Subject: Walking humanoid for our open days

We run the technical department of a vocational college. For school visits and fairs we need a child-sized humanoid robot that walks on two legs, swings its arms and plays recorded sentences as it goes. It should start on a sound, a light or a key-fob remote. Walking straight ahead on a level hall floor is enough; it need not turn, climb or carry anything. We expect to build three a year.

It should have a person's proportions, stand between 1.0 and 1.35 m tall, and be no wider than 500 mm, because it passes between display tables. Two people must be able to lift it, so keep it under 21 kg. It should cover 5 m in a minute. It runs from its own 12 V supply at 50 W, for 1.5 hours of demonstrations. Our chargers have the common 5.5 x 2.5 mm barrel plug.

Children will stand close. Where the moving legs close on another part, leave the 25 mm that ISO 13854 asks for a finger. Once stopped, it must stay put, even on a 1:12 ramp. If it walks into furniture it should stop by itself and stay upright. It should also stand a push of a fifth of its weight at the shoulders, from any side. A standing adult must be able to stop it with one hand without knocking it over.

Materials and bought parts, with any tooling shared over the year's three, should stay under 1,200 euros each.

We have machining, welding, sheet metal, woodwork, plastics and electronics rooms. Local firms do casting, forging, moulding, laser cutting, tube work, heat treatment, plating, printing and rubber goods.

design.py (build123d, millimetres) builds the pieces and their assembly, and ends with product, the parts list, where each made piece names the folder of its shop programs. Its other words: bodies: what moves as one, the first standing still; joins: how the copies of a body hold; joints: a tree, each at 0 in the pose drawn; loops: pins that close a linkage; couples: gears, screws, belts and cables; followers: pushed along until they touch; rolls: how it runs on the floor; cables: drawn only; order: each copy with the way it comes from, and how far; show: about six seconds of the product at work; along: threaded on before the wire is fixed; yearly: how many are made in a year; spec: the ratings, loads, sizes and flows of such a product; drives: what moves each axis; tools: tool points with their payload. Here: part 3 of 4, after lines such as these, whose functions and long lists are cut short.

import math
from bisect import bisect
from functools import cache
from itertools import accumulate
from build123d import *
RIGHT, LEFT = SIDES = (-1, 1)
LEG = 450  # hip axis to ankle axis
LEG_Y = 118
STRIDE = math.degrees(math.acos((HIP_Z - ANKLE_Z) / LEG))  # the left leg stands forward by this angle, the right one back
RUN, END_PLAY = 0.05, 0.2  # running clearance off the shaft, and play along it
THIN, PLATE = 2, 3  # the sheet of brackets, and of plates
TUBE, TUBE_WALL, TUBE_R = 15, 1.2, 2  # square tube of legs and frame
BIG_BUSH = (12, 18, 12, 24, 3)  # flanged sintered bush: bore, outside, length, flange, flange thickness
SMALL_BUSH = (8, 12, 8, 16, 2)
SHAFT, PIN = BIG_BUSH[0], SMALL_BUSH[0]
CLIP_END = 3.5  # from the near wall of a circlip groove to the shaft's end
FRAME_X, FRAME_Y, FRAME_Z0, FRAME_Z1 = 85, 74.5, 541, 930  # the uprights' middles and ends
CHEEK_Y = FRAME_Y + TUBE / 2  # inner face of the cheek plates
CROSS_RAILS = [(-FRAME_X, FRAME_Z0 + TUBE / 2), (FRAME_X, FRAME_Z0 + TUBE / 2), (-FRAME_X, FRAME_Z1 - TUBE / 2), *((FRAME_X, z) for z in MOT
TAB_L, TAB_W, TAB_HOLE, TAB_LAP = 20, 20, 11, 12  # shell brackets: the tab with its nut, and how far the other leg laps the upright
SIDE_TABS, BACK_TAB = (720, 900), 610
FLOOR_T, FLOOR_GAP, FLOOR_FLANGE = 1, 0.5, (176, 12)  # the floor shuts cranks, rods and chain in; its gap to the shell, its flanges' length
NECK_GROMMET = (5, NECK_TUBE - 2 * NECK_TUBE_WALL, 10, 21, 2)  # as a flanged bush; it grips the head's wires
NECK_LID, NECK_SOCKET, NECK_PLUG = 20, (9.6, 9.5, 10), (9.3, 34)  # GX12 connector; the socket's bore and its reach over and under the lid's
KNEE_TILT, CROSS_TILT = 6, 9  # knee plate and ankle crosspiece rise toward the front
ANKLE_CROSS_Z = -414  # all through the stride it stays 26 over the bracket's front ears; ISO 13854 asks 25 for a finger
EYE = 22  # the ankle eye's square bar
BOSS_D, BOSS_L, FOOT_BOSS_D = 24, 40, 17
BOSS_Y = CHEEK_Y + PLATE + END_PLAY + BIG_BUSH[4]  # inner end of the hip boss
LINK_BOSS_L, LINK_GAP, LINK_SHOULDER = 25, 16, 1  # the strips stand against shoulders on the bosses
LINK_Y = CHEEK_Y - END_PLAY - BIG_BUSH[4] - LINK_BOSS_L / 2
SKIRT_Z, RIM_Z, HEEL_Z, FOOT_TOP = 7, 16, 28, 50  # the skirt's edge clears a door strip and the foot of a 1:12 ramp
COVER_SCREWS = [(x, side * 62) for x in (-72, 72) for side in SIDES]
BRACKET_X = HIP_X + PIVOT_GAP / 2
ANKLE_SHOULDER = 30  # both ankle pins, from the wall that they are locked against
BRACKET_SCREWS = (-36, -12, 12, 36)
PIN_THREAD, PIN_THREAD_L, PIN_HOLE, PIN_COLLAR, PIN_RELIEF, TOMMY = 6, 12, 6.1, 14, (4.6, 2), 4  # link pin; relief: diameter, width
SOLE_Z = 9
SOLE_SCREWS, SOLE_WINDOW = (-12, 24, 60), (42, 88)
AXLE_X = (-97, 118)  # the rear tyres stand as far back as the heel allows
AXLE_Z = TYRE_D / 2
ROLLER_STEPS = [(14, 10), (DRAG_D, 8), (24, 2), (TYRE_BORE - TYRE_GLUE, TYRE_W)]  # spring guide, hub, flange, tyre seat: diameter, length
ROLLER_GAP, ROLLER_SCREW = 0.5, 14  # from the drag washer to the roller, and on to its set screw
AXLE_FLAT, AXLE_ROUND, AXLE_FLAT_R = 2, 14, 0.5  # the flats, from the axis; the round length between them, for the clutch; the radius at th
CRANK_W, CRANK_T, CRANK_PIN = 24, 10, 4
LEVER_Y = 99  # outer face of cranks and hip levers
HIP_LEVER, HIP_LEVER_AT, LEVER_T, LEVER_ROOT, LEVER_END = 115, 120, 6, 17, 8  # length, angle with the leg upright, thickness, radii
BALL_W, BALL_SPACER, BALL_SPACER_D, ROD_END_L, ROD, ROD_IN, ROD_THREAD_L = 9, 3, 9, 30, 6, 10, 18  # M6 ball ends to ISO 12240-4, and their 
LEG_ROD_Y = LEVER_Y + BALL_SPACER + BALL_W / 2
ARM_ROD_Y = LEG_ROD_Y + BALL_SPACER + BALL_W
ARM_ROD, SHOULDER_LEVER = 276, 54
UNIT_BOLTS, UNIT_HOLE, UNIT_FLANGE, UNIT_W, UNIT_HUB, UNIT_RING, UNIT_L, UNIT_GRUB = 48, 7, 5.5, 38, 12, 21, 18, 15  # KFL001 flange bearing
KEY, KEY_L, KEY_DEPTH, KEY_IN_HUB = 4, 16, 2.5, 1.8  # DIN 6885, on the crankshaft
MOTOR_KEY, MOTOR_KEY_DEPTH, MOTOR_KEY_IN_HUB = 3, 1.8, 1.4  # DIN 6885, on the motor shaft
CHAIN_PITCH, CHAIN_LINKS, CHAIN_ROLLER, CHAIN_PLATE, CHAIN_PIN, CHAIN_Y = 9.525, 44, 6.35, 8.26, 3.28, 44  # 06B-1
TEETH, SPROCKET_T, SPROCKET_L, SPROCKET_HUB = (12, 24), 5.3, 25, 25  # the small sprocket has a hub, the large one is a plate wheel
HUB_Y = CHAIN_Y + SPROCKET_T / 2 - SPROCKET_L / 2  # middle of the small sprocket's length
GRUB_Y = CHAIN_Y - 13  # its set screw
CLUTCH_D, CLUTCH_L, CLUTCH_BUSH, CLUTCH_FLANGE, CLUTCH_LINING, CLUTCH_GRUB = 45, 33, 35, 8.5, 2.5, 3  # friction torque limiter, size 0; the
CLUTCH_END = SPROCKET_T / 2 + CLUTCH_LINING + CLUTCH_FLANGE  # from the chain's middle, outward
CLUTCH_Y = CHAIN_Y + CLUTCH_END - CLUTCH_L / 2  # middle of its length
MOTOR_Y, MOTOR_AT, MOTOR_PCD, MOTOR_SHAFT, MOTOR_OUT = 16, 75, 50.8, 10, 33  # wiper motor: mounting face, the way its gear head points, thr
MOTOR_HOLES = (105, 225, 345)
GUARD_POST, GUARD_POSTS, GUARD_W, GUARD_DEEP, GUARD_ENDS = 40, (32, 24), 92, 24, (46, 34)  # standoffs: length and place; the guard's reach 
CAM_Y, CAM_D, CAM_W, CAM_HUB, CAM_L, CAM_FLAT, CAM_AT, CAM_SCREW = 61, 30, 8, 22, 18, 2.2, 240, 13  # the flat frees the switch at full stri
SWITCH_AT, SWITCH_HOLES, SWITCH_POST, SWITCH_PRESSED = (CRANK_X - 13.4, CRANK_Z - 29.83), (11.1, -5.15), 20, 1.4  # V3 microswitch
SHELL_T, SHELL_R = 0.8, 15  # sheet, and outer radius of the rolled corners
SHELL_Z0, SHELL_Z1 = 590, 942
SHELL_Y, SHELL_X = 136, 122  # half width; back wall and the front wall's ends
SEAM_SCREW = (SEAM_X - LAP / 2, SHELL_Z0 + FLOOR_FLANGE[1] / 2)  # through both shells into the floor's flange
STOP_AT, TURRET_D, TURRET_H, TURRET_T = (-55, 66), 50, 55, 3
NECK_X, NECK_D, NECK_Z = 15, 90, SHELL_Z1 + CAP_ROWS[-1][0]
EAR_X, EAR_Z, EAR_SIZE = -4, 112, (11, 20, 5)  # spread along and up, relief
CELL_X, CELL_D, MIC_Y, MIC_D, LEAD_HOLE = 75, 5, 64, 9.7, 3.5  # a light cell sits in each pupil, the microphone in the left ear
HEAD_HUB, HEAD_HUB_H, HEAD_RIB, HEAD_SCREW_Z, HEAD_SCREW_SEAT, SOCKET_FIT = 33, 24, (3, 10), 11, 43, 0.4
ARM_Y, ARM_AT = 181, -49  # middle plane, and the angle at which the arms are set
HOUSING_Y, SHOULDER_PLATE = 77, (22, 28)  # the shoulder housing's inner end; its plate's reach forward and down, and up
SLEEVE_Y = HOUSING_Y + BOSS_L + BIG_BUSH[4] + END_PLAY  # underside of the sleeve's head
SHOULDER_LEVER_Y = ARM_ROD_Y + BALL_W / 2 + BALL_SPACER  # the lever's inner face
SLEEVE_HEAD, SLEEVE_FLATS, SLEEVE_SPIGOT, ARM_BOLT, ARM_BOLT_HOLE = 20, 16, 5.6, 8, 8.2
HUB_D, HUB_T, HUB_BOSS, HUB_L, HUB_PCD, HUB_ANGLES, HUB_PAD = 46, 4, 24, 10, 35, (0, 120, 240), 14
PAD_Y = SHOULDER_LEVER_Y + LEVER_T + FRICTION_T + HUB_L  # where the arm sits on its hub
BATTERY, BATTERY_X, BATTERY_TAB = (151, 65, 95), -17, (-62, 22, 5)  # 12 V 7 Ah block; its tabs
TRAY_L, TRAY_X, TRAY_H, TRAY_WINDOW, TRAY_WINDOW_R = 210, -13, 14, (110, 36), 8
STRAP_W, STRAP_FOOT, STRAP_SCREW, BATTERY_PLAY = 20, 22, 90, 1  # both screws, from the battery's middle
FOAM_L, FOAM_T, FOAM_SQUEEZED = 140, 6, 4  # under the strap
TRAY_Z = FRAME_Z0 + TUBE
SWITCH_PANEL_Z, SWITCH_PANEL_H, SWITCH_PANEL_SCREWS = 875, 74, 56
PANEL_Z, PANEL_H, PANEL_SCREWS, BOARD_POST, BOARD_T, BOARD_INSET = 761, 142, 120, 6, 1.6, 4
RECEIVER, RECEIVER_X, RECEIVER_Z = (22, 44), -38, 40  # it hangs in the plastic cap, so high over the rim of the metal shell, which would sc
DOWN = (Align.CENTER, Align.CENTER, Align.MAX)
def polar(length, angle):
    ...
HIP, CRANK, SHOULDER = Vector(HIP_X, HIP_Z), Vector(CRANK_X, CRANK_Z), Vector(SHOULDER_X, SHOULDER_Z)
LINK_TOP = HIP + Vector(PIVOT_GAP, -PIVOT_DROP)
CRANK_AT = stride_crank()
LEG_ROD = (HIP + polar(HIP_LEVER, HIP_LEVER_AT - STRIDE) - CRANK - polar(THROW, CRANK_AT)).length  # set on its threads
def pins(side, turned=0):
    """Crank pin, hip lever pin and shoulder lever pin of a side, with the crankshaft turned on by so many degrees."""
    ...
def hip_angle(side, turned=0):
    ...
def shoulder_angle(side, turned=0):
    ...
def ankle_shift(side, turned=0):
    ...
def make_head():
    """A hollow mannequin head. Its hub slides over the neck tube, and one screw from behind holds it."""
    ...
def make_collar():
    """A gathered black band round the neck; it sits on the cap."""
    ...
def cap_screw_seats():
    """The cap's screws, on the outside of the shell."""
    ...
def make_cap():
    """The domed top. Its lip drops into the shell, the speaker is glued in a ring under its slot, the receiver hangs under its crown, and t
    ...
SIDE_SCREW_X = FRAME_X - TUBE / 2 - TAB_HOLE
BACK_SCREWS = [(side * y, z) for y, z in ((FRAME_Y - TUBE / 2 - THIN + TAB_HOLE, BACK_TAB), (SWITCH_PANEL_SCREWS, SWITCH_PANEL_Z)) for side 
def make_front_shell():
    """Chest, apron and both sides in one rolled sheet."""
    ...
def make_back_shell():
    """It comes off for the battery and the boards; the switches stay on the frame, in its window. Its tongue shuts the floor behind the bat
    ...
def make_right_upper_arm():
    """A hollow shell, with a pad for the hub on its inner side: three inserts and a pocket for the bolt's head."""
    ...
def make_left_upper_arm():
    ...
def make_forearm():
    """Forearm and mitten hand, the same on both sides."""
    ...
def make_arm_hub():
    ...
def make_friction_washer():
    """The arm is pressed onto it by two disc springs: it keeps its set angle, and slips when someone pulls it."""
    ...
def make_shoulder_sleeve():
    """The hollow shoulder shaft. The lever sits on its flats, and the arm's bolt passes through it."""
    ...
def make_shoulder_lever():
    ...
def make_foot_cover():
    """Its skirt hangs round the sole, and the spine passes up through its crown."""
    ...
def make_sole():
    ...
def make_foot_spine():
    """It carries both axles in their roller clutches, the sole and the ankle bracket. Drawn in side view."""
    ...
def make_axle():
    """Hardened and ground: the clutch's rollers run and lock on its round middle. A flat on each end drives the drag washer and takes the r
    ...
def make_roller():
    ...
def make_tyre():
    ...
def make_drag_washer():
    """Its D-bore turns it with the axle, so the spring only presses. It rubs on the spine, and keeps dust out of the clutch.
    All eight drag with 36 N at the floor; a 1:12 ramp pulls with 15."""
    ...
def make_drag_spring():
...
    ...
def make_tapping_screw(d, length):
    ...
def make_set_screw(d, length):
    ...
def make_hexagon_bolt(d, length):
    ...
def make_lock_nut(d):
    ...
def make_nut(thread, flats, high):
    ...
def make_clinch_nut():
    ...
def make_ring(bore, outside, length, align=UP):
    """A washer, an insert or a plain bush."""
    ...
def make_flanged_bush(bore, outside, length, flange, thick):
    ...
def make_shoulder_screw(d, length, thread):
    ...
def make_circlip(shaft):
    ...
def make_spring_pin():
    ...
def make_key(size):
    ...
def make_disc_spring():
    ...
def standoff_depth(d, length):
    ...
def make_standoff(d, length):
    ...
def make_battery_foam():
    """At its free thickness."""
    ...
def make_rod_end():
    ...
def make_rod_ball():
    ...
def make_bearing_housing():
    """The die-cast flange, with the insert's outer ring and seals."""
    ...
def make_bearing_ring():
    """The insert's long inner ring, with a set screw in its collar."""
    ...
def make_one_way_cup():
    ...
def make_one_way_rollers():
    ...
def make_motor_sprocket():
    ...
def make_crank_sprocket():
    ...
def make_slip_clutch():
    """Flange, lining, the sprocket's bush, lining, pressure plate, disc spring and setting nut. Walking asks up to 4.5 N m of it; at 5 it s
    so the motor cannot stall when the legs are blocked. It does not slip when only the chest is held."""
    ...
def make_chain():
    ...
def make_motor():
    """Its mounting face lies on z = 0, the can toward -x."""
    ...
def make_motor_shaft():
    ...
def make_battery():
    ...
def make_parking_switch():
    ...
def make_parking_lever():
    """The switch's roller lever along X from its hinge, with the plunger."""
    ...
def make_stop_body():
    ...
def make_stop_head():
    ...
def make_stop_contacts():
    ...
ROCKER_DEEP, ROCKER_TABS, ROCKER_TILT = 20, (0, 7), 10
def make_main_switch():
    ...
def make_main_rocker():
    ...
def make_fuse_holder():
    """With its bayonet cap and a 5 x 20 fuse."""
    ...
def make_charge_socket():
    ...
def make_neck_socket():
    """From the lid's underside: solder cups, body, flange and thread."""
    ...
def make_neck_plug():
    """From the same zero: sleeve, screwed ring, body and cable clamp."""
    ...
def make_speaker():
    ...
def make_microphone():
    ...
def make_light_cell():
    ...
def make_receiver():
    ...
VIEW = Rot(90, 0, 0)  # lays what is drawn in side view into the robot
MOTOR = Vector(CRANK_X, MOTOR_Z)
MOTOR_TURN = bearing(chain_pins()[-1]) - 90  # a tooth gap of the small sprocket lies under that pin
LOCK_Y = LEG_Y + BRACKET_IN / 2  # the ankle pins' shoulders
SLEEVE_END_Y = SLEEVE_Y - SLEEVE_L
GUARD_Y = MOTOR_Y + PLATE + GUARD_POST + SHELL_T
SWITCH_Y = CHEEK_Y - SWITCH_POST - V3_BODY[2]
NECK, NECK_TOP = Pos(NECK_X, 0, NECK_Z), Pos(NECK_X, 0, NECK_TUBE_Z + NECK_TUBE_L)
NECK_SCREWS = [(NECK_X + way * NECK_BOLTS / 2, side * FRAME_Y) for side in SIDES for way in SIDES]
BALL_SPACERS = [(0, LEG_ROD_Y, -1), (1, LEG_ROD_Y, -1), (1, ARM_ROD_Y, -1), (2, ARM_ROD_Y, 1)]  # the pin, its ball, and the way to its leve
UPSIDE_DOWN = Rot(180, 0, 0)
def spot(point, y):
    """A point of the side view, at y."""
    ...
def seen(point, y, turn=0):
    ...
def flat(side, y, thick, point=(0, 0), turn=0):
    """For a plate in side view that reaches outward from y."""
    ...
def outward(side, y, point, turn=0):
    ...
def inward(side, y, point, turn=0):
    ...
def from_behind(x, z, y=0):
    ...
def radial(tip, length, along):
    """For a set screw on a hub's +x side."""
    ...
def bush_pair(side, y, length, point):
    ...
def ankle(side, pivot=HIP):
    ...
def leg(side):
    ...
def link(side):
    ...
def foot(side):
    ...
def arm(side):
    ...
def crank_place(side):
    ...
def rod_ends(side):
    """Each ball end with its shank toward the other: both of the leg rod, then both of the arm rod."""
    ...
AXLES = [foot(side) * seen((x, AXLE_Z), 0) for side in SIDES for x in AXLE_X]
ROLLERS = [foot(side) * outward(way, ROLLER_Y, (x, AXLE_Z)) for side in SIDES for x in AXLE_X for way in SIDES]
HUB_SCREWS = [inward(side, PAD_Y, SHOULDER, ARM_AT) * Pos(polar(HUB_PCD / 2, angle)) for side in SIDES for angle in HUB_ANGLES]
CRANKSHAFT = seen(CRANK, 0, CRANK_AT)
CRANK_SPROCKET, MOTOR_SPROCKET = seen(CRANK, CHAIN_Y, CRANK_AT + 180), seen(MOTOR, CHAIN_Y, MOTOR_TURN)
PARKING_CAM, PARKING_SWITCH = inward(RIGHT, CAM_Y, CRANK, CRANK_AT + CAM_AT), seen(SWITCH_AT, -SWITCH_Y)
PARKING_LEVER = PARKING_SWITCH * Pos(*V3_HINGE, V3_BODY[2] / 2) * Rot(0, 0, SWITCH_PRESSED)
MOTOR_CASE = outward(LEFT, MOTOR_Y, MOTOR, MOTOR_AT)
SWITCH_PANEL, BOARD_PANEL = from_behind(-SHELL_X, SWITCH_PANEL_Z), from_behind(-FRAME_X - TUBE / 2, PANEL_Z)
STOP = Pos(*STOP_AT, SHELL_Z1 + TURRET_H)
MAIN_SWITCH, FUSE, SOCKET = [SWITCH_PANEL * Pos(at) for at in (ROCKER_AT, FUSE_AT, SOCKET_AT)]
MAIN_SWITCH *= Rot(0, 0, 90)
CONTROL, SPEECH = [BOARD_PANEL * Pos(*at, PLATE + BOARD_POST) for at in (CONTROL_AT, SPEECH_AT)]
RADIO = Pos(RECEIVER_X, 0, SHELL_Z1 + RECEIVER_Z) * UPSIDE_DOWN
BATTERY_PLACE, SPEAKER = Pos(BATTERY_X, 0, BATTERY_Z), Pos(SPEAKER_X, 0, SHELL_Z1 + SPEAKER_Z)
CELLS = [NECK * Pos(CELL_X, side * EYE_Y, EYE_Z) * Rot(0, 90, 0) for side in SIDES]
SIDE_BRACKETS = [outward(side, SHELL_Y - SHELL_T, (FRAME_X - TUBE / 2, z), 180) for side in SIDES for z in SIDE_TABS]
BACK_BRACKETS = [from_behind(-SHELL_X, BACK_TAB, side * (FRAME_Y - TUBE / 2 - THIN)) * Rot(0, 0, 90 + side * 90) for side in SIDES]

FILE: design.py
CLINCH_NUTS = [*(bracket * Pos(TAB_HOLE, 0, -THIN) * UPSIDE_DOWN for bracket in SIDE_BRACKETS + BACK_BRACKETS),
               *(SWITCH_PANEL * Pos(way * SWITCH_PANEL_SCREWS, 0, -THIN) * UPSIDE_DOWN for way in SIDES),
               *(inward(side, FLOOR_W / 2 - FLOOR_T, SEAM_SCREW) for side in SIDES), *(BATTERY_PLACE * Pos(way * STRAP_SCREW, 0, THIN) for way in SIDES)]
DISCS_Y = SLEEVE_END_Y - WASHERS[ARM_BOLT][2] - DISC_SPRING[3]  # where the rims of the two disc springs meet
MICROPHONE = NECK * outward(LEFT, MIC_Y, (EAR_X, EAR_Z))


def each(piece, places):
    return [place * piece for place in places]


if __name__ == "__main__":
    big_bush, small_bush, pivot_sleeve = make_flanged_bush(*BIG_BUSH), make_flanged_bush(*SMALL_BUSH), make_pivot_boss()
    big_clip, short_grub, long_grub, tapping_screw = make_circlip(SHAFT), make_set_screw(4, 4), make_set_screw(4, 8), make_tapping_screw(2.9, 9.5)
    short_screw, long_screw, pin_screw, lock_nut = make_button_screw(4, 6), make_button_screw(4, 10), make_cap_screw(6, 20), make_lock_nut(6)
    assembly = Compound(children=[
        *each(make_rear_upright(), [Pos(-FRAME_X, s * FRAME_Y, FRAME_Z0) for s in SIDES]),  # Rear upright
        *each(make_front_upright(), [Pos(FRAME_X, s * FRAME_Y, FRAME_Z0) for s in SIDES]),  # Front upright
        *each(make_side_rail(), [Pos(-SIDE_RAIL_L / 2, s * FRAME_Y, FRAME_Z1 - TUBE / 2) * Rot(0, 90, 0) for s in SIDES]),  # Side rail
        *each(make_cross_rail(), [seen(at, CROSS_RAIL_L / 2) for at in CROSS_RAILS]),  # Cross rail
        *each(make_cheek(), [flat(s, CHEEK_Y, PLATE) for s in SIDES]),  # Cheek
        *each(make_shoulder_plate(), [flat(s, CHEEK_Y, PLATE, SHOULDER) for s in SIDES]),  # Shoulder plate
        *each(pivot_sleeve, [outward(s, HOUSING_Y, SHOULDER) for s in SIDES]),  # Shoulder housing
        seen(MOTOR, MOTOR_Y) * make_motor_bracket(),  # Motor bracket
        Pos(TRAY_X, 0, TRAY_Z) * Rot(0, 0, -90) * make_battery_tray(),  # Battery tray
        Pos(0, 0, SHELL_Z0) * make_floor(),  # Floor
        SWITCH_PANEL * make_switch_panel(),  # Switch panel
        *each(make_side_bracket(), SIDE_BRACKETS),  # Side bracket
        *each(make_back_bracket(), BACK_BRACKETS),  # Back bracket
        *each(make_clinch_nut(), CLINCH_NUTS),  # Clinch nut
        seen(HIP, 0) * make_hip_shaft(),  # Hip shaft
        *each(big_clip, [outward(s, HIP_CLIP_Y, HIP) for s in SIDES]),  # Hip circlip
        seen(LINK_TOP, 0) * make_link_shaft(),  # Link shaft
        seen(LINK_TOP, 0) * make_link_spacer(),  # Link spacer
        *each(big_clip, [outward(s, LINK_CLIP_Y, LINK_TOP) for s in SIDES]),  # Link shaft circlip

        *each(make_rear_member(), map(leg, SIDES)),  # Rear member
        *each(make_front_member(), map(leg, SIDES)),  # Front member
        *each(make_hip_crosspiece(), map(leg, SIDES)),  # Hip crosspiece
        *each(make_knee_plate(), [leg(s) * Pos(0, 0, -PLATE / 2) for s in SIDES]),  # Knee plate
        *each(make_ankle_crosspiece(), [leg(s) * Pos(0, ANKLE_CROSS_Z) * Rot(0, 0, CROSS_TILT) for s in SIDES]),  # Ankle crosspiece
        *each(make_ankle_eye(), [leg(s) * Pos(0, -LEG) for s in SIDES]),  # Ankle eye
        *each(pivot_sleeve, [outward(s, BOSS_Y, HIP) for s in SIDES]),  # Hip boss
        *each(make_hip_lever(), [flat(s, LEVER_Y - LEVER_T, LEVER_T, HIP, HIP_LEVER_AT + s * STRIDE) for s in SIDES]),  # Hip lever
        *each(big_bush, [place for s in SIDES for place in bush_pair(s, BOSS_Y + BOSS_L / 2, BOSS_L, HIP)]),  # Hip bush
        *each(small_bush, [place for s in SIDES for place in bush_pair(s, LEG_Y, EYE, ankle(s))]),  # Ankle bush
        *each(make_link_strip(), [link(s) * Pos(0, 0, (way * (LINK_GAP + PLATE) - PLATE) / 2) for s in SIDES for way in SIDES]),  # Link strip
        *each(make_link_top_boss(), [link(s) * Pos(0, 0, -LINK_BOSS_L / 2) for s in SIDES]),  # Link top boss
        *each(make_link_foot_boss(), [link(s) * Pos(0, -LEG, -LINK_BOSS_L / 2) for s in SIDES]),  # Link foot boss
        *each(big_bush, [place for s in SIDES for place in bush_pair(s, LINK_Y, LINK_BOSS_L, LINK_TOP)]),  # Link top bush
        *each(small_bush, [place for s in SIDES for place in bush_pair(s, LINK_Y, LINK_BOSS_L, ankle(s, LINK_TOP))]),  # Link foot bush

        *each(make_foot_spine(), [foot(s) * VIEW for s in SIDES]),  # Foot spine
        *each(make_sole(), [foot(s) * Pos(0, 0, SOLE_Z) for s in SIDES]),  # Sole
        *each(long_screw, [foot(s) * Pos(x, 0, SOLE_Z) * UPSIDE_DOWN for s in SIDES for x in SOLE_SCREWS]),  # Sole screw
        *each(make_one_way_cup(), AXLES),  # Roller clutch
        *each(make_one_way_rollers(), AXLES),  # Clutch rollers
        *each(make_axle(), AXLES),  # Axle
        *each(make_roller(), ROLLERS),  # Roller
        *each(make_set_screw(4, 6), [place * radial(AXLE_FLAT, 6, ROLLER_SCREW) for place in ROLLERS]),  # Roller set screw
        *each(make_tyre(), [place * Pos(0, 0, sum(length for d, length in ROLLER_STEPS[:-1])) for place in ROLLERS]),  # Tyre
        *each(make_drag_washer(), [place * Pos(0, 0, -ROLLER_GAP - THIN) for place in ROLLERS]),  # Drag washer
        *each(make_drag_spring(), [place * Pos(0, 0, -ROLLER_GAP) for place in ROLLERS]),  # Drag spring
        *each(make_foot_cover(), map(foot, SIDES)),  # Foot cover
        *each(make_tapping_screw(2.9, 13), [foot(s) * Pos(*at, SOLE_Z) * UPSIDE_DOWN for s in SIDES for at in COVER_SCREWS]),  # Cover screw
        foot(RIGHT) * Pos(BRACKET_X, 0, FOOT_TOP) * make_right_ankle_bracket(),  # Right ankle bracket
        foot(LEFT) * Pos(BRACKET_X, 0, FOOT_TOP) * make_left_ankle_bracket(),  # Left ankle bracket
        *each(make_button_screw(5, 12), [foot(s) * Pos(BRACKET_X + x, 0, FOOT_TOP + PLATE) for s in SIDES for x in BRACKET_SCREWS]),  # Bracket screw
        *each(make_shoulder_screw(PIN, ANKLE_SHOULDER, PIN_THREAD), [inward(s, LOCK_Y, ankle(s)) for s in SIDES]),  # Ankle screw
        *each(lock_nut, [outward(s, LOCK_Y + PLATE, ankle(s)) for s in SIDES]),  # Ankle nut
        *each(make_link_pin(), [inward(s, LOCK_Y, ankle(s, LINK_TOP)) for s in SIDES]),  # Link pin
        *each(lock_nut, [outward(s, LOCK_Y + PLATE, ankle(s, LINK_TOP)) for s in SIDES]),  # Link pin nut

        *each(make_circlip(PIN), [inward(s, LINK_Y - LINK_BOSS_L / 2 - SMALL_BUSH[4] - END_PLAY, ankle(s, LINK_TOP)) for s in SIDES]),  # Link pin circlip

        MOTOR_CASE * make_motor(),  # Motor
        outward(LEFT, MOTOR_Y, MOTOR, MOTOR_TURN) * make_motor_shaft(),  # Motor shaft
        *each(make_ring(*WASHERS[6]), [outward(LEFT, MOTOR_Y + PLATE, MOTOR + at) for at in MOTOR_BOSSES]),  # Motor washer
        *each(make_hexagon_bolt(6, 16), [outward(LEFT, MOTOR_Y + PLATE + WASHERS[6][2], MOTOR + at) for at in MOTOR_BOSSES]),  # Motor bolt
        MOTOR_SPROCKET * Pos(MOTOR_KEY_DEPTH - MOTOR_SHAFT / 2, 0, CHAIN_Y - HUB_Y) * Rot(0, -90, 0) * make_key(MOTOR_KEY),  # Motor key
        MOTOR_SPROCKET * make_motor_sprocket(),  # Motor sprocket
        CRANK_SPROCKET * make_crank_sprocket(),  # Crank sprocket
        CRANK_SPROCKET * make_slip_clutch(),  # Slip clutch
        *each(long_grub, [MOTOR_SPROCKET * radial(MOTOR_SHAFT / 2, 8, CHAIN_Y - GRUB_Y), CRANK_SPROCKET * radial((SHAFT - RUN) / 2, 8, CLUTCH_GRUB - CLUTCH_END)]),  # Sprocket set screw
        seen(MOTOR, CHAIN_Y, -90) * make_chain(),  # Chain
        *each(make_standoff(4, GUARD_POST), [outward(LEFT, MOTOR_Y + PLATE, MOTOR + at) for at in GUARD_POST_AT]),  # Guard post
        *each(make_lock_nut(4), [inward(LEFT, MOTOR_Y, MOTOR + at) for at in GUARD_POST_AT]),  # Guard post nut
        seen(MOTOR - Vector(0, GUARD_MOTOR), GUARD_Y) * make_chain_guard(),  # Chain guard
        *each(short_screw, [outward(LEFT, GUARD_Y, MOTOR + at) for at in GUARD_POST_AT]),  # Guard screw
        CRANKSHAFT * make_crankshaft(),  # Crankshaft
        CRANKSHAFT * Pos(SHAFT / 2 - KEY_DEPTH, 0, -CLUTCH_Y) * Rot(0, 90, 0) * make_key(KEY),  # Key
        *each(make_bearing_housing(), [inward(s, CHEEK_Y, CRANK) for s in SIDES]),  # Bearing housing
        *each(make_bearing_ring(), [inward(s, CHEEK_Y, CRANK, CRANK_AT) for s in SIDES]),  # Bearing ring
        *each(short_grub, [inward(s, CHEEK_Y, CRANK, CRANK_AT) * radial((SHAFT - RUN) / 2, 4, UNIT_GRUB) for s in SIDES]),  # Bearing set screw
        *each(make_button_screw(6, 16), [outward(s, CHEEK_Y + PLATE, at) for s in SIDES for at in UNIT_HOLES]),  # Bearing screw
        *each(lock_nut, [inward(s, CHEEK_Y - UNIT_FLANGE, at) for s in SIDES for at in UNIT_HOLES]),  # Bearing nut
        *each(make_crank(), map(crank_place, SIDES)),  # Crank
        *each(make_spring_pin(), [crank_place(s) * Pos(0, CRANK_W / 2, CRANK_T / 2) * Rot(-90, 0, 0) for s in SIDES]),  # Spring pin
        PARKING_CAM * make_parking_cam(),  # Parking cam
        PARKING_CAM * radial((SHAFT - RUN) / 2, 4, CAM_SCREW) * short_grub,  # Cam set screw
        *each(make_standoff(3, SWITCH_POST), [inward(RIGHT, CHEEK_Y, at) for at in SWITCH_POSTS]),  # Switch post
        *each(make_ring(*WASHERS[3]), [outward(RIGHT, CHEEK_Y + PLATE, at) for at in SWITCH_POSTS]),  # Switch post washer
        *each(make_nut(3, 5.5, 2.4), [outward(RIGHT, CHEEK_Y + PLATE + WASHERS[3][2], at) for at in SWITCH_POSTS]),  # Switch post nut
        PARKING_SWITCH * make_parking_switch(),  # Parking switch
        PARKING_LEVER * make_parking_lever(),  # Parking lever
        *each(make_cap_screw(3, 16), [inward(RIGHT, SWITCH_Y, at) for at in SWITCH_POSTS]),  # Switch screw

        *each(make_leg_rod(), [rod_ends(s)[0] * Pos(0, 0, -LEG_ROD / 2) for s in SIDES]),  # Leg rod
        *each(make_arm_rod(), [rod_ends(s)[2] * Pos(0, 0, -ARM_ROD / 2) for s in SIDES]),  # Arm rod
        *each(make_rod_end(), [place for s in SIDES for place in rod_ends(s)]),  # Rod end
        *each(make_rod_ball(), [place for s in SIDES for place in rod_ends(s)]),  # Rod ball
        *each(make_nut(ROD, 10, 3), [place * Pos(0, 0, -ROD_END_L) * UPSIDE_DOWN for s in SIDES for place in rod_ends(s)]),  # Rod nut
        *each(make_ball_spacer(), [outward(s, y + way * (BALL_W + BALL_SPACER) / 2 - BALL_SPACER / 2, pins(s)[k]) for s in SIDES for k, y, way in BALL_SPACERS]),  # Ball spacer
        *each(pin_screw, [outward(s, LEG_ROD_Y + BALL_W / 2, pins(s)[0]) for s in SIDES]),  # Crank pin screw
        *each(make_button_screw(6, 30), [outward(s, ARM_ROD_Y + BALL_W / 2, pins(s)[1]) for s in SIDES]),  # Hip lever screw
        *each(make_ring(*WASHERS[ROD]), [inward(s, ARM_ROD_Y - BALL_W / 2, pins(s)[2]) for s in SIDES]),  # Shoulder lever washer
        *each(pin_screw, [inward(s, ARM_ROD_Y - BALL_W / 2 - WASHERS[ROD][2], pins(s)[2]) for s in SIDES]),  # Shoulder lever screw

        *each(big_bush, [place for s in SIDES for place in bush_pair(s, HOUSING_Y + BOSS_L / 2, BOSS_L, SHOULDER)]),  # Shoulder bush
        *each(make_shoulder_sleeve(), [outward(s, SLEEVE_Y, SHOULDER, shoulder_angle(s)) for s in SIDES]),  # Shoulder sleeve
        *each(big_clip, [inward(s, SLEEVE_END_Y + CLIP_END, SHOULDER) for s in SIDES]),  # Shoulder circlip
        *each(make_shoulder_lever(), [flat(s, SHOULDER_LEVER_Y, LEVER_T, SHOULDER, shoulder_angle(s)) for s in SIDES]),  # Shoulder lever
        *each(make_friction_washer(), [outward(s, SHOULDER_LEVER_Y + LEVER_T, SHOULDER) for s in SIDES]),  # Friction washer
        *each(make_arm_hub(), [inward(s, PAD_Y, SHOULDER, ARM_AT) for s in SIDES]),  # Arm hub
        *each(make_ring(4, 5, 8, DOWN), HUB_SCREWS),  # Arm insert
        *each(make_button_screw(4, 12), [place * Pos(0, 0, HUB_T) for place in HUB_SCREWS]),  # Hub screw
        *each(make_hexagon_bolt(ARM_BOLT, 90), [outward(s, PAD_Y, SHOULDER, ARM_AT) for s in SIDES]),  # Arm bolt
        *each(make_ring(*WASHERS[ARM_BOLT]), [inward(s, SLEEVE_END_Y, SHOULDER) for s in SIDES]),  # Arm washer
        *each(make_disc_spring(), [facing(s, DISCS_Y, SHOULDER) for s in SIDES for facing in (outward, inward)]),  # Disc spring
        *each(make_lock_nut(ARM_BOLT), [inward(s, DISCS_Y - DISC_SPRING[3], SHOULDER) for s in SIDES]),  # Arm nut
        arm(RIGHT) * make_right_upper_arm(),  # Right upper arm
        arm(LEFT) * make_left_upper_arm(),  # Left upper arm
        *each(make_forearm(), map(arm, SIDES)),  # Forearm

        BATTERY_PLACE * make_battery(),  # Battery
        BATTERY_PLACE * make_battery_strap(),  # Battery strap
        BATTERY_PLACE * Pos(0, 0, BATTERY[2] + FOAM_SQUEEZED) * make_battery_foam(),  # Battery foam
        *each(long_screw, [BATTERY_PLACE * Pos(way * STRAP_SCREW, 0, -THIN) * UPSIDE_DOWN for way in SIDES]),  # Strap screw
        BOARD_PANEL * make_board_panel(),  # Board panel
        *each(make_tapping_screw(3.5, 9.5), [BOARD_PANEL * Pos(s * FRAME_Y, way * PANEL_SCREWS / 2, PLATE) for s in SIDES for way in SIDES]),  # Panel screw
        *each(make_standoff(3, BOARD_POST), [BOARD_PANEL * Pos(at.X, at.Y, PLATE) for at in BOARD_POSTS]),  # Board post
        *each(make_nut(3, 5.5, 2.4), [BOARD_PANEL * Pos(at) * UPSIDE_DOWN for at in BOARD_POSTS]),  # Board post nut
        CONTROL * make_control_board(),  # Control board
        SPEECH * make_speech_board(),  # Speech board
        *each(make_cap_screw(3, 5), [BOARD_PANEL * Pos(at.X, at.Y, PLATE + BOARD_POST + BOARD_T) for at in BOARD_POSTS]),  # Board screw
        STOP * make_stop_body(),  # Stop button
        STOP * make_stop_head(),  # Stop button head
        STOP * Pos(0, 0, -TURRET_T) * UPSIDE_DOWN * make_nut(22, 26, 6),  # Stop button nut
        STOP * make_stop_contacts(),  # Stop button contacts
        MAIN_SWITCH * make_main_switch(),  # Main switch
        MAIN_SWITCH * Pos(0, 0, 1) * Rot(0, ROCKER_TILT, 0) * make_main_rocker(),  # Main switch rocker
        FUSE * make_fuse_holder(),  # Fuse holder
        FUSE * Pos(0, 0, -THIN) * UPSIDE_DOWN * make_nut(12, 14, 3),  # Fuse holder nut
        SOCKET * make_charge_socket(),  # Charging socket
        SOCKET * Pos(0, 0, -THIN) * UPSIDE_DOWN * make_nut(12, 14, 4.3),  # Charging socket nut

        Pos() * make_front_shell(),  # Front shell
        *each(short_screw, [outward(s, SHELL_Y, (SIDE_SCREW_X, z)) for s in SIDES for z in SIDE_TABS]),  # Side screw
        Pos() * make_back_shell(),  # Back shell
        *each(short_screw, [from_behind(-SHELL_X - SHELL_T, z, y) for y, z in BACK_SCREWS]),  # Back screw
        *each(short_screw, [outward(s, SHELL_Y + SHELL_T, SEAM_SCREW) for s in SIDES]),  # Seam screw
        Pos(0, 0, SHELL_Z1) * make_cap(),  # Cap
        *each(tapping_screw, [seat.location for seat in cap_screw_seats()]),  # Cap screw
        SPEAKER * make_speaker(),  # Speaker
        RADIO * make_receiver(),  # Receiver
        *each(tapping_screw, [RADIO * Pos(at.X, at.Y, BOARD_T) for at in board_holes(RECEIVER)]),  # Receiver screw
        Pos(NECK_X, 0, FRAME_Z1) * make_neck_plate(),  # Neck plate
        Pos(NECK_X, 0, NECK_TUBE_Z) * make_neck_tube(),  # Neck tube
        NECK_TOP * make_neck_lid(),  # Neck lid
        NECK_TOP * make_neck_socket(),  # Neck socket
        NECK_TOP * Pos(0, 0, THIN) * make_nut(12, 14, 2),  # Neck socket nut
        NECK_TOP * make_neck_plug(),  # Head plug
        Pos(NECK_X, 0, NECK_TUBE_Z) * UPSIDE_DOWN * make_flanged_bush(*NECK_GROMMET),  # Neck grommet
        *each(make_cap_screw(5, 8), [Pos(*at, FRAME_Z1 - TUBE_WALL) * UPSIDE_DOWN for at in NECK_SCREWS]),  # Neck screw
        NECK * make_collar(),  # Collar
        NECK * make_head(),  # Head
        NECK * from_behind(-HEAD_SCREW_SEAT, HEAD_SCREW_Z) * make_cap_screw(4, 35),  # Head screw
        *each(make_light_cell(), CELLS),  # Light cell
        MICROPHONE * make_microphone(),  # Microphone
    ])


# ================================================================ pieces
STEEL, SHAFTING, ALUMINIUM, SHEET, PRINTED = "mild steel S235", "steel C45", "aluminium 6061-T6", "aluminium 5052-H32", "PETG"
WHITE, BLUE, GOLD, BLACK, ZINC, BRIGHT, BARE = "white paint", "#1c2a52 paint", "#a8924e paint", "black paint", "zinc steel", "oiled steel", "aluminium"


def made(material, finish, *names, **more):
    return {name: {"folder": name.lower().replace(" ", "_"), "material": material, "finish": finish, **more} for name in names}


def standard(size, *names, **more):
    return {name: {"bought": size, **more} for name in names}


def unit(sold_as, material, finish, grams, *names, **more):
    return {name: {"bought": sold_as, "material": material, "finish": finish, "grams": grams, **more} for name in names}


def thread(male, d, start, end, pitch=None):
    """From point to point, or between two heights on the piece's own axis."""
    start, end = [list(at) if isinstance(at, (tuple, Vector)) else [0, 0, at] for at in (start, end)]
    return {"male": male, "d": d, "pitch": pitch or {3: 0.5, 4: 0.7, 6: 1}[d], "from": start, "to": end}


def standoff(d, length, grams, name):
    sold_as = f"brass hexagon standoff M{d} x {length} with a stud {2 * d} long"
    return unit(sold_as, "brass", "brass", grams, name, threads=[thread(True, d, -d / 4, -2 * d), thread(False, d, length, length - standoff_depth(d, length))])


BRONZE = ("sintered bronze SINT-A50, oil-soaked", "bronze, brass-coloured")
GEARMOTOR = "worm gear motor, wiper type, 12 V 4 A, 60:1, 45 rpm, 4 N m, shaft 10 with keyway"
BEARING_UNIT = "flange bearing unit KFL001, shaft 12, sealed ball insert"
SLIP_CLUTCH = "friction torque limiter size 0, 2 to 10 N m, set to 5 N m, bore 12 with keyway, with plate wheel 06B-1 of 24 teeth"
ONE_WAY = "needle bearing with one-way roller clutch HFL0615, 6 x 10 x 15, 1.76 N m"
ROD_END = "female rod end M6, right-hand, bore 6, 6.8 kN"
MICROSWITCH = "V3 microswitch with a 25 mm roller lever, changeover, 5 A"
STOP_BUTTON = "emergency stop push button for a 22 mm hole, latching, one NC contact 10 A"
ROCKER_SWITCH = "snap-in rocker switch 21 x 15, single pole, 16 A at 12 V"
FUSE_HOLDER = "panel fuse holder M12 with 5 x 20 fuse, 5 A slow"
BARREL_SOCKET = "DC power socket 5.5 x 2.5 for a 12 mm hole, 5 A"
ROUND_SOCKET = "round panel socket M12 x 1, six poles, keyed, 3 A"

PIECES = {
    **made(STEEL, BLUE, "Rear upright", "Front upright", "Side rail", "Cross rail", "Cheek", "Shoulder plate", "Motor bracket", "Battery tray", "Switch panel",
           "Side bracket", "Back bracket", "Neck plate", "Neck tube", "Neck lid", "Battery strap", "Floor"),
    **made(STEEL, BLUE, "Shoulder housing", folder="pivot_boss"),
    **made(STEEL, WHITE, "Hip boss", folder="pivot_boss"),
    **made(STEEL, WHITE, "Rear member", "Front member", "Hip crosspiece", "Knee plate", "Ankle crosspiece", "Ankle eye", "Hip lever", "Link strip", "Link top boss",
           "Link foot boss", "Right ankle bracket", "Left ankle bracket"),
    **made(SHAFTING, BRIGHT, "Hip shaft", "Link shaft", "Crankshaft", "Link pin", "Shoulder sleeve"),
    **made("tool steel O1", BRIGHT, "Axle"),
    **made(STEEL, ZINC, "Crank", "Shoulder lever", "Ball spacer", "Arm hub"),
    **made(STEEL, ZINC, "Leg rod", threads=[thread(True, ROD, way * LEG_ROD_L / 2, way * (LEG_ROD_L / 2 - ROD_THREAD_L)) for way in SIDES]),
    **made(STEEL, ZINC, "Arm rod", threads=[thread(True, ROD, way * ARM_ROD_L / 2, way * (ARM_ROD_L / 2 - ROD_THREAD_L)) for way in SIDES]),
    **made(ALUMINIUM, BARE, "Foot spine", "Roller", "Link spacer", "Parking cam"),
    **made(SHEET, BARE, "Sole", "Chain guard"),
    **made(SHEET, GOLD, "Front shell", "Back shell"),
    **made(PRINTED, GOLD, "Cap"),
    **made(PRINTED, BLACK, "Collar", "Right upper arm", "Left upper arm", "Forearm", "Foot cover"),
    **made(PRINTED, "#e6e1d2 paint", "Head"),
    **made("rubber NBR", "black rubber", "Tyre"),
    **made("phenolic laminate", "brown plastic", "Friction washer", "Drag washer"),
    **made("acetal (POM)", "white plastic", "Board panel"),
    **made("spring steel", "oiled steel", "Drag spring"),
    **made("FR4", "green", "Control board", "Speech board"),
    **standard("ISO7380 M4x6", "Guard screw", "Side screw", "Back screw", "Seam screw", finish=ZINC),
    **standard("ISO7380 M4x10", "Sole screw", "Strap screw"),
    **standard("ISO7380 M4x12", "Hub screw"),
    **standard("ISO7380 M5x12", "Bracket screw"),
    **standard("ISO7380 M6x16", "Bearing screw"),
    **standard("ISO7380 M6x30", "Hip lever screw"),
    **standard("ISO4762 M3x5", "Board screw"),
    **standard("ISO4762 M3x16", "Switch screw"),
    **standard("ISO4762 M4x35", "Head screw"),
    **standard("ISO4762 M5x8", "Neck screw"),
    **standard("ISO4762 M6x20", "Crank pin screw", "Shoulder lever screw"),
    **standard("ISO4017 M6x16", "Motor bolt"),
    **standard("ISO4017 M8x90", "Arm bolt"),
    **standard("ISO4026 M4x4", "Bearing set screw", "Cam set screw"),
    **standard("ISO4026 M4x6", "Roller set screw"),
    **standard("ISO4026 M4x8", "Sprocket set screw"),
    **standard("TAPPING 2.9x9.5", "Cap screw", "Receiver screw", finish=ZINC),
    **standard("TAPPING 3.5x9.5", "Panel screw"),
    **standard("TAPPING 2.9x13", "Cover screw"),
    **standard("ISO10511 M4", "Guard post nut"),
    **standard("ISO7040 M6", "Ankle nut", "Link pin nut", "Bearing nut"),
    **standard("ISO7040 M8", "Arm nut"),
    **standard("ISO4032 M3", "Board post nut", "Switch post nut"),
    **standard("CLINCH M4", "Clinch nut"),
    **standard("ISO4035 M6", "Rod nut"),
    **standard("ISO7089 M3", "Switch post washer"),
    **standard("ISO7089 M6", "Motor washer", "Shoulder lever washer"),
    **standard("ISO7089 M8", "Arm washer"),
    **standard("INSERT M4x8", "Arm insert"),
    **standoff(3, BOARD_POST, 1.4, "Board post"),
    **standoff(3, SWITCH_POST, 4.3, "Switch post"),
    **standoff(4, GUARD_POST, 14.4, "Guard post"),
    **unit("flanged sintered bush 12 x 18 x 12, flange 24 x 3", *BRONZE, 15.1, "Hip bush", "Link top bush", "Shoulder bush"),
    **unit("flanged sintered bush 8 x 12 x 8, flange 16 x 2", *BRONZE, 4.5, "Ankle bush", "Link foot bush"),
    **unit(ONE_WAY, "bearing steel", "steel", 1.9, "Roller clutch"),
    **unit(ONE_WAY, "bearing steel", "steel", 2.1, "Clutch rollers"),
    **unit("shaft circlip DIN 471 12 x 1, groove 11.5 x 1.1", "spring steel", "blackened steel", 0.5, "Hip circlip", "Link shaft circlip", "Shoulder circlip", flexible=True),
    **unit("shaft circlip DIN 471 8 x 0.8, groove 7.6 x 0.9", "spring steel", "blackened steel", 0.24, "Link pin circlip", flexible=True),
    **unit("slotted spring pin ISO 8752 4 x 24, heavy duty, 11.24 kN", "spring steel", "blackened steel", 1.4, "Spring pin"),
    **unit("parallel key DIN6885 A 4 x 4 x 16, steel C45", SHAFTING, BRIGHT, 1.9, "Key"),
    **unit("parallel key DIN6885 A 3 x 3 x 16, steel C45", SHAFTING, BRIGHT, 1.1, "Motor key"),
    **unit("disc spring DIN 2093 A, 16 x 8.2 x 0.9, 1010 N", "spring steel 51CrV4", "blackened steel", 1.05, "Disc spring"),
    **unit("shoulder screw 8 x 30, M6, ISO 7379, 12.9", "alloy steel", "blackened steel", 19, "Ankle screw", threads=[thread(True, 6, -2.6, -11)]),
    **unit("self-adhesive foam tape 20 x 6", "foam", "black foam", 2, "Battery foam"),
    **unit("split rubber cable bush for a 17 mm hole, bore 5", "rubber NBR", "black rubber", 3, "Neck grommet"),
    **unit(ROD_END, ZINC, ZINC, 19.6, "Rod end", threads=[thread(False, ROD, -ROD_END_L, 2 * ROD - ROD_END_L)]),
    **unit(ROD_END, "bearing steel", "chrome", 5.4, "Rod ball"),
    **unit(BEARING_UNIT, "zinc", "grey zinc", 52, "Bearing housing"),
    **unit(BEARING_UNIT, "bearing steel", "steel", 18, "Bearing ring", threads=[thread(False, 4, (UNIT_RING / 2, 0, UNIT_GRUB), (SHAFT / 2, 0, UNIT_GRUB))]),
    **unit(GEARMOTOR, "steel and die-cast aluminium", "dark grey paint", 1150, "Motor",
           threads=[thread(False, 6, at := polar(MOTOR_PCD / 2, angle), at - Vector(0, 0, 14)) for angle in MOTOR_HOLES]),
    **unit(GEARMOTOR, SHAFTING, BRIGHT, 50, "Motor shaft"),
    **unit("chain sprocket 06B-1, 12 teeth, finished bore 10 with keyway and set screw thread", SHAFTING, "blackened steel", 95, "Motor sprocket",
           threads=[thread(False, 4, (SPROCKET_HUB / 2, 0, CHAIN_Y - GRUB_Y), (MOTOR_SHAFT / 2, 0, CHAIN_Y - GRUB_Y))]),
    **unit(SLIP_CLUTCH, SHAFTING, "blackened steel", 125, "Crank sprocket"),
    **unit(SLIP_CLUTCH, "steel", ZINC, 240, "Slip clutch",
           threads=[thread(False, 4, (CLUTCH_D / 2, 0, CLUTCH_GRUB - CLUTCH_END), (SHAFT / 2, 0, CLUTCH_GRUB - CLUTCH_END))]),
    **unit(f"roller chain 06B-1, {CHAIN_LINKS} links, with connecting link", "steel", BRIGHT, 172, "Chain"),
    **unit("lithium iron phosphate battery 12.8 V 7 Ah, 151 x 65 x 95, with protection circuit for 7 A and peaks of 15 A, 6.3 mm tabs", "lithium iron phosphate and ABS", "dark grey plastic", 900, "Battery"),
    **unit(MICROSWITCH, "pbt", "black plastic", 6.1, "Parking switch"),
    **unit(MICROSWITCH, "stainless steel 304", "stainless steel", 0.84, "Parking lever"),
    **unit(STOP_BUTTON, "pa6", "black plastic", 14, "Stop button", threads=[thread(True, 22, -13, -0.5, 1.5)]),
    **unit(STOP_BUTTON, "pa6", "red plastic", 14, "Stop button head"),
    **unit(STOP_BUTTON, "pa6", "grey plastic", 4, "Stop button nut", threads=[thread(False, 22, 0, 6, 1.5)]),
    **unit(STOP_BUTTON, "pa6", "grey plastic", 17, "Stop button contacts"),
    **unit(ROCKER_SWITCH, "pa66", "black plastic", 3, "Main switch"),
    **unit(ROCKER_SWITCH, "pa66", "black plastic", 1, "Main switch rocker"),
    **unit(FUSE_HOLDER, "pa66", "black plastic", 6, "Fuse holder", threads=[thread(True, 12, -10, 0, 1)]),
    **unit(FUSE_HOLDER, "pa66", "black plastic", 0.5, "Fuse holder nut", threads=[thread(False, 12, 0, 3, 1)]),
    **unit(BARREL_SOCKET, "pa6, glass-filled", "black plastic", 2.6, "Charging socket", threads=[thread(True, 12, -14, 0, 1)]),
    **unit(BARREL_SOCKET, "brass, nickel-plated", "nickel", 2.1, "Charging socket nut", threads=[thread(False, 12, 0, 4.3, 1)]),
    **unit(ROUND_SOCKET, "zinc alloy, nickel plated", "nickel", 6.3, "Neck socket", threads=[thread(True, 12, 0, NECK_SOCKET[1], 1)]),
    **unit(ROUND_SOCKET, "brass, nickel-plated", "nickel", 1, "Neck socket nut", threads=[thread(False, 12, 0, 2, 1)]),
    **unit("round cable plug with screwed ring M12 x 1, six poles, keyed, 3 A", "zinc alloy, nickel plated", "nickel", 12.7, "Head plug", threads=[thread(False, 12, 4.5, NECK_SOCKET[1], 1)]),
    **unit("433 MHz key-fob receiver module 5 V 5 mA, 2 channels", "FR4", "green", 6, "Receiver"),
    **unit("round loudspeaker 50 mm, 8 ohm, 1 W", "steel", "dark grey paint", 36.7, "Speaker"),
    **unit("electret microphone 9.7 mm with pins, 5 V 0.5 mA", "aluminium", "black", 0.8, "Microphone"),
    **unit("light-dependent resistor 5 mm, 10 kohm at 10 lux", "ceramic", "dark brown", 0.2, "Light cell"),
}

# ================================================================ bodies and joints
HAND = {RIGHT: "right", LEFT: "left"}
AXLE_NAMES = ("rear axle", "front axle")
ACROSS = [0, -1, 0]  # about this axis a limb swings forward


def copies(name, count, first=1):
    return [f"{name}-{k}" for k in range(first, first + count)]


def of(side, name, count=1):
    """One side's copies of a piece; the right side's come first."""
    return copies(name, count, 1 + count * (side == LEFT))


def one(side, name):
    return f"{HAND[side].title()} {name.lower()}-1" if name in ("Upper arm", "Ankle bracket") else of(side, name)[0]


def side_bodies(s):
    ends, balls, nuts, spacers = [of(s, name, 4) for name in ("Rod end", "Rod ball", "Rod nut", "Ball spacer")]

    def take(*names, count=1):
        return [copy for name in names for copy in (of(s, name, count) if count > 1 else [one(s, name)])]

    bodies = {
        "leg": [*take("Rear member", "Front member", "Hip crosspiece", "Knee plate", "Ankle crosspiece", "Ankle eye", "Hip boss", "Hip lever", "Hip lever screw"),
                *take("Hip bush", "Ankle bush", count=2), *balls[1:3], *spacers[1:3]],
        "link": [*take("Link top boss", "Link foot boss"), *take("Link strip", "Link top bush", "Link foot bush", count=2)],
        "foot": [*take("Foot spine", "Sole", "Foot cover", "Ankle bracket", "Ankle screw", "Ankle nut", "Link pin", "Link pin nut", "Link pin circlip"),
                 *take("Roller clutch", count=2), *take("Sole screw", count=3), *take("Cover screw", "Bracket screw", count=4)],
        **{axle: [*(of(s, name, 2)[k] for name in ("Axle", "Clutch rollers")),
                  *(copy for name in ("Roller", "Roller set screw", "Tyre", "Drag washer", "Drag spring") for copy in of(s, name, 4)[2 * k:2 * k + 2])] for k, axle in enumerate(AXLE_NAMES)},
        "leg rod": [*take("Leg rod"), *ends[:2], *nuts[:2]],
        "arm rod": [*take("Arm rod"), *ends[2:], *nuts[2:]],
        "shoulder": [*take("Shoulder sleeve", "Shoulder circlip", "Shoulder lever", "Shoulder lever washer", "Shoulder lever screw", "Friction washer"), balls[3], spacers[3]],
        "arm": [*take("Upper arm", "Forearm", "Arm hub", "Arm bolt", "Arm washer", "Arm nut"), *take("Disc spring", count=2), *take("Arm insert", "Hub screw", count=3)],
    }
    return {f"{HAND[s]} {name}": members for name, members in bodies.items()}


BODIES = {
    "torso": ["Cheek-1"],
    "motor": ["Motor shaft-1", "Motor key-1", "Motor sprocket-1", "Sprocket set screw-1"],
    "crankshaft": ["Crankshaft-1", "Key-1", "Slip clutch-1", "Sprocket set screw-2", "Parking cam-1", "Cam set screw-1",
                   *(one(s, name) for s in SIDES for name in ("Bearing ring", "Bearing set screw", "Crank", "Spring pin", "Crank pin screw")),
                   *(of(s, name, 4)[0] for s in SIDES for name in ("Rod ball", "Ball spacer"))],
    "chain wheel": ["Crank sprocket-1"],
    **side_bodies(RIGHT),
    **side_bodies(LEFT),
    "parking lever": ["Parking lever-1"],
    "stop head": ["Stop button head-1"],
    "rocker": ["Main switch rocker-1"],
}


def hinge(name, on, moves, at, axis=ACROSS, **more):
    return {"name": name, "type": "hinge", "on": on, "moves": moves, "at": list(at), "axis": list(axis), **more}


def swing(angle, side, way=1):
    """All that a turn of the crank does to that angle, from the stance as drawn."""
    angles = [way * (angle(side, turned) - angle(side)) for turned in range(360)]
    return [math.floor(min(angles) - 0.1), math.ceil(max(angles) + 0.1)]


def side_joints(s):
    h, (crank_pin, lever_pin, shoulder_pin) = HAND[s], pins(s)
    return [
        hinge(f"{h} hip", "torso", f"{h} leg", spot(HIP, s * LEG_Y), range=swing(hip_angle, s)),
        hinge(f"{h} ankle", f"{h} leg", f"{h} foot", spot(ankle(s), s * LEG_Y), range=swing(hip_angle, s, -1)),
        hinge(f"{h} link", "torso", f"{h} link", spot(LINK_TOP, s * LINK_Y), range=swing(hip_angle, s)),
        hinge(f"{h} leg rod", "crankshaft", f"{h} leg rod", spot(crank_pin, s * LEG_ROD_Y)),
        hinge(f"{h} arm rod", f"{h} leg", f"{h} arm rod", spot(lever_pin, s * ARM_ROD_Y)),
        hinge(f"{h} shoulder", "torso", f"{h} shoulder", spot(SHOULDER, s * SLEEVE_Y), range=swing(shoulder_angle, s)),
        hinge(f"{h} arm setting", f"{h} shoulder", f"{h} arm", spot(SHOULDER, s * PAD_Y), holds_by=[one(s, "Friction washer"), one(s, "Arm hub")]),
        # Each roller clutch is pressed in with its locking arrow to the rear, so the axle turns forward only, against its drag washers
        *(hinge(f"{h} {axle}", f"{h} foot", f"{h} {axle}", (ankle_shift(s) + x, s * LEG_Y, AXLE_Z), (0, 1, 0), holds_by=[washer, one(s, "Foot spine")])
          for axle, x, washer in zip(AXLE_NAMES, AXLE_X, of(s, "Drag washer", 4)[::2])),
    ]


def side_loops(s):
    h, (crank_pin, lever_pin, shoulder_pin) = HAND[s], pins(s)
    return [{"between": [f"{h} {a}", f"{h} {b}"], "at": list(spot(at, s * y)), "axis": ACROSS}
            for a, b, at, y in (("leg rod", "leg", lever_pin, LEG_ROD_Y), ("link", "foot", ankle(s, LINK_TOP), LINK_Y), ("arm rod", "shoulder", shoulder_pin, ARM_ROD_Y))]


JOINTS = [
    hinge("motor", "torso", "motor", spot(MOTOR, MOTOR_Y)),
    hinge("crank", "torso", "crankshaft", spot(CRANK, 0)),
    hinge("slip clutch", "crankshaft", "chain wheel", spot(CRANK, CHAIN_Y), holds_by=["Slip clutch-1", "Crank sprocket-1"]),  # it turns only over 5 N m
    *side_joints(RIGHT),
    *side_joints(LEFT),
    hinge("parking lever", "torso", "parking lever", PARKING_LEVER.position, (0, 1, 0), range=[SWITCH_PRESSED - 6.8, SWITCH_PRESSED]),
    # The stop button is pressed toward the floor, well inside the feet, so the robot neither rolls nor tips under the hand
    {"name": "stop button", "type": "slide", "on": "torso", "moves": "stop head", "at": list(STOP.position), "axis": [0, 0, -1], "range": [0, 5]},
    hinge("main switch", "torso", "rocker", (MAIN_SWITCH * Pos(0, 0, 1)).position, (0, 1, 0), range=[-2 * ROCKER_TILT, 0]),
]


def side_joins(s):
    def pairs(kind, hub, *names, count=1):
        return [[copy, one(s, hub), kind] for name in names for copy in of(s, name, count)]

    rear, front = one(s, "Rear upright"), one(s, "Front upright")
    return [
        *([rail, rear if x < 0 else front, "weld"] for rail, (x, z) in zip(copies("Cross rail", len(CROSS_RAILS)), CROSS_RAILS)),
        *pairs("weld", "Rear upright", "Side rail", "Cheek", "Shoulder plate", "Back bracket"),
        *pairs("weld", "Front upright", "Side rail", "Cheek"),
        *pairs("weld", "Front upright", "Side bracket", count=2),
        *pairs("weld", "Shoulder plate", "Side rail", "Shoulder housing"),
        ["Switch panel-1", rear, "weld"],
        *(["Floor-1", one(s, name), "weld"] for name in ("Rear upright", "Front upright", "Cheek")),
        *pairs("weld", "Rear member", "Hip crosspiece", "Knee plate", "Ankle crosspiece"),
        *pairs("weld", "Front member", "Hip crosspiece", "Knee plate", "Ankle crosspiece"),
        *pairs("weld", "Hip boss", "Hip crosspiece", "Hip lever"),
        *pairs("weld", "Ankle eye", "Ankle crosspiece"),
        *pairs("weld", "Link top boss", "Link strip", count=2),
        *pairs("weld", "Link foot boss", "Link strip", count=2),
        *(pair for seat, bush in (("Hip boss", "Hip bush"), ("Ankle eye", "Ankle bush"), ("Link top boss", "Link top bush"), ("Link foot boss", "Link foot bush"),
                                  ("Shoulder housing", "Shoulder bush"), ("Foot spine", "Roller clutch")) for pair in pairs("press", seat, bush, count=2)),
        *([tyre, roller, "glue"] for tyre, roller in zip(of(s, "Tyre", 4), of(s, "Roller", 4))),
        *pairs("press", "Crank", "Spring pin"),
        *pairs("press", "Upper arm", "Arm insert", count=3),  # melted in with a hot tip
        *pairs("glue", "Upper arm", "Forearm"),
        [one(s, "Light cell"), "Head-1", "glue"],
    ]


CLINCHED = [*copies("Side bracket", 4), *copies("Back bracket", 2), *["Switch panel-1"] * 2, *["Floor-1"] * 2, *["Battery strap-1"] * 2]  # the sheet that each clinch nut sits in

# The welds are MIG fillets, made in a jig before painting. The pin screws of the ball ends, the set screws,
# the motor's bolts and the screws in the foot spines are set with removable threadlocker, which is not listed as a join
JOINS = [
    *side_joins(RIGHT),
    *side_joins(LEFT),
    *(["Battery tray-1", rail, "weld"] for rail in copies("Cross rail", 2)),
    *(["Motor bracket-1", rail, "weld"] for rail in copies("Cross rail", 2, 4)),
    *([nut, sheet, "press"] for nut, sheet in zip(copies("Clinch nut", len(CLINCHED)), CLINCHED)),
    ["Battery foam-1", "Battery strap-1", "glue"],
    ["Neck tube-1", "Neck plate-1", "weld"],
    ["Neck lid-1", "Neck tube-1", "weld"],
    ["Neck grommet-1", "Neck tube-1", "press"],
    ["Main switch-1", "Switch panel-1", "snap"],
    ["Speaker-1", "Cap-1", "glue"],
    ["Collar-1", "Cap-1", "glue"],
    ["Microphone-1", "Head-1", "glue"],
]

# ================================================================ order of assembly
FRONT, BEHIND, ABOVE, BELOW = (1, 0, 0), (-1, 0, 0), (0, 0, 1), (0, 0, -1)


def beside(side):
    return (0, side, 0)


def along(place, way=(0, 0, 1)):
    """That direction of a placed piece."""
    return (place * Pos(way)).position - place.position


def put(names, way=None, travel=0, **more):
    step = {"put": [names] if isinstance(names, str) else list(names), **more}
    return {**step, "from": list(way), "travel": travel} if way else step


def group(name, *steps):
    return {"group": name, "steps": list(steps)}


def bushes(s, name):
    return [put(bush, beside(way * s), 20) for bush, way in zip(of(s, name, 2), SIDES)]


def clinch_nuts(sheet):
    return [put(f"Clinch nut-{k}", along(place), 8) for k, (name, place) in enumerate(zip(CLINCHED, CLINCH_NUTS), 1) if name == sheet]


def clinched(sheet, way, travel):
    """Its nuts are pressed in before it is welded on."""
    return [group(name := sheet.lower().replace("-", " "), put(sheet), *clinch_nuts(sheet)), put(f"@{name}", way, travel)]


def frame_steps():
    steps = [put("Rear upright-1"), put("Cross rail-1", beside(LEFT), 30), put("Rear upright-2", beside(LEFT), 30), *(put(one(s, "Cheek"), beside(s), 30) for s in SIDES),
             put(copies("Front upright", 2), FRONT, 30), put("Cross rail-2", FRONT, 30), put("Battery tray-1", BEHIND, 220), *clinched("Floor-1", ABOVE, 350),
             put("Cross rail-3", BEHIND, 30), put(copies("Side rail", 2), ABOVE, 30), put(["Cross rail-4", "Cross rail-5"], FRONT, 30),
             put("Motor bracket-1", BEHIND, 200), *clinched("Switch panel-1", BEHIND, 60)]
    for s in SIDES:
        steps += [put(one(s, "Shoulder plate"), beside(s), 30), put(one(s, "Shoulder housing"), beside(s), 50),
                  *clinched(one(s, "Back bracket"), BEHIND, 60), *(step for bracket in of(s, "Side bracket", 2) for step in clinched(bracket, beside(s), 70))]
    return steps + [step for s in SIDES for step in bushes(s, "Shoulder bush")]  # once it is painted


def drive_steps():
    shaft = group("crankshaft", put("Crankshaft-1"), put("Key-1", along(CRANKSHAFT, FRONT), 10), put(["Slip clutch-1", "Crank sprocket-1"], beside(LEFT), 90),
                  put("Sprocket set screw-2", along(CRANK_SPROCKET, FRONT), 35), put("Parking cam-1", beside(RIGHT), 70), put("Cam set screw-1", along(PARKING_CAM, FRONT), 35),
                  *(put([one(s, "Bearing housing"), one(s, "Bearing ring")], beside(s), 50) for s in SIDES), put(copies("Bearing set screw", 2), along(CRANKSHAFT, FRONT), 35))
    steps = [put(copies("Switch post", 2), path=[[0, 30, 0], [0, 0, 300]]), put(copies("Guard post", 2), beside(LEFT), 20),
             *(put(copies(name, 2), beside(RIGHT), 15) for name in ("Switch post washer", "Switch post nut", "Guard post nut")),
             put(["Parking switch-1", "Parking lever-1"], beside(LEFT), 20), put(copies("Switch screw", 2), beside(LEFT), 25),
             shaft, put("@crankshaft", path=[[0, 0, 62], [-62, 0, 0], [0, 240, 0]])]
    for s in SIDES:
        steps += [put(of(s, "Bearing screw", 2), beside(s), 25), put(of(s, "Bearing nut", 2), path=[[0, -s * 10, 0], [0, 0, 300]]),
                  put(one(s, "Crank"), beside(s), 30), put(one(s, "Spring pin"), along(crank_place(s), (0, 1, 0)), 30)]
    return steps + [put(["Motor-1", "Motor shaft-1"], path=[[0, -35, 0], [0, 0, 40], [0, -160, 0]]), put(copies("Motor washer", 3), beside(LEFT), 15), put(copies("Motor bolt", 3), beside(LEFT), 25),
                    put("Motor key-1", along(MOTOR_SPROCKET, BEHIND), 8), put("Motor sprocket-1", beside(LEFT), 40), put("Sprocket set screw-1", along(MOTOR_SPROCKET, FRONT), 20), put("Chain-1", in_place="threaded"),
                    put("Chain guard-1", ABOVE, 310), put(copies("Guard screw", 2), beside(LEFT), 15)]


def link_group(s):
    inner, outer = of(s, "Link strip", 2)
    return group(f"{HAND[s]} link", put(inner), put([one(s, "Link top boss"), one(s, "Link foot boss")], beside(RIGHT), 30), put(outer, beside(RIGHT), 20),
                 *bushes(s, "Link top bush"), *bushes(s, "Link foot bush"))


def leg_group(s):
    ahead = along(leg(s), FRONT)
    return group(f"{HAND[s]} leg", put(one(s, "Rear member")), put([one(s, name) for name in ("Hip crosspiece", "Knee plate", "Ankle crosspiece")], beside(s), 30),
                 put(one(s, "Front member"), ahead, 30), put(one(s, "Ankle eye"), BELOW, 30), put(one(s, "Hip boss"), beside(-s), 50), put(one(s, "Hip lever"), beside(-s), 30),
                 *bushes(s, "Hip bush"), *bushes(s, "Ankle bush"))


def foot_group(s):
    steps = [put(one(s, "Foot spine")), *(put(parts, beside(LEFT), 25) for parts in zip(of(s, "Roller clutch", 2), of(s, "Clutch rollers", 2))), put(of(s, "Axle", 2), beside(LEFT), 60)]
    for k, (washer, spring, roller, tyre, screw) in enumerate(zip(*(of(s, name, 4) for name in ("Drag washer", "Drag spring", "Roller", "Tyre", "Roller set screw")))):
        way = beside(SIDES[k % 2])
        steps += [put(washer, way, 40), put(spring, way, 40), group(name := f"{HAND[s]} wheel {k + 1}", put(roller), put(tyre, way, 20)), put(f"@{name}", way, 40), put(screw, FRONT, 12)]
    return group(f"{HAND[s]} foot", *steps, put(one(s, "Sole"), BELOW, 20), put(of(s, "Sole screw", 3), BELOW, 15),
                 put(one(s, "Foot cover"), ABOVE, 60), put(of(s, "Cover screw", 4), BELOW, 20), put(one(s, "Ankle bracket"), ABOVE, 20), put(of(s, "Bracket screw", 4), ABOVE, 40),
                 put(one(s, "Link pin"), beside(-s), 60), put(one(s, "Link pin nut"), beside(s), 15))


def leg_steps():
    steps = [step for s in SIDES for step in (link_group(s), put(f"@{HAND[s]} link", BELOW, 60))]
    steps += [put("Link spacer-1", BELOW, 40), put("Link shaft-1", beside(RIGHT), 190), *(put(one(s, "Link shaft circlip"), beside(s), 10) for s in SIDES)]
    for s in SIDES:
        steps += [foot_group(s), put(f"@{HAND[s]} foot", beside(s), 200), put(one(s, "Link pin circlip"), beside(-s), 10),
                  leg_group(s), put(f"@{HAND[s]} leg", BEHIND, 320), put(one(s, "Ankle screw"), beside(-s), 50), put(one(s, "Ankle nut"), beside(s), 15)]
    steps.append(put("Hip shaft-1", beside(RIGHT), 280))
    return steps + [put(one(s, "Hip circlip"), beside(s), 10) for s in SIDES]


def rod_steps(s):
    ends, balls, nuts, spacers = [of(s, name, 4) for name in ("Rod end", "Rod ball", "Rod nut", "Ball spacer")]

    def rod(name, first):
        ways = {k: along(rod_ends(s)[k]) for k in (first, first + 1)}
        return group(f"{HAND[s]} {name.lower()}", put(one(s, name)), *(step for k, way in ways.items() for step in (put(nuts[k], way, 20), put([ends[k], balls[k]], way, 20))))

    # On the bench the screws stand upright and pilot their balls and spacers; the linkage then goes on the robot as one
    linkage = group(f"{HAND[s]} linkage", put(one(s, "Hip lever screw")), rod("Arm rod", 2), put(f"@{HAND[s]} arm rod", beside(-s), 35), put(spacers[2], beside(-s), 25),
                    rod("Leg rod", 0), put(f"@{HAND[s]} leg rod", beside(-s), 25), put(one(s, "Crank pin screw"), beside(s), 25), put(spacers[:2], beside(-s), 15),
                    put(spacers[3], beside(s), 10), put(one(s, "Shoulder lever"), beside(s), 10), put(one(s, "Shoulder lever washer"), beside(-s), 10), put(one(s, "Shoulder lever screw"), beside(-s), 25))
    return [put(one(s, "Shoulder sleeve"), beside(s), 70), put(one(s, "Shoulder circlip"), beside(-s), 10), linkage, put(f"@{HAND[s]} linkage", beside(s), 60)]
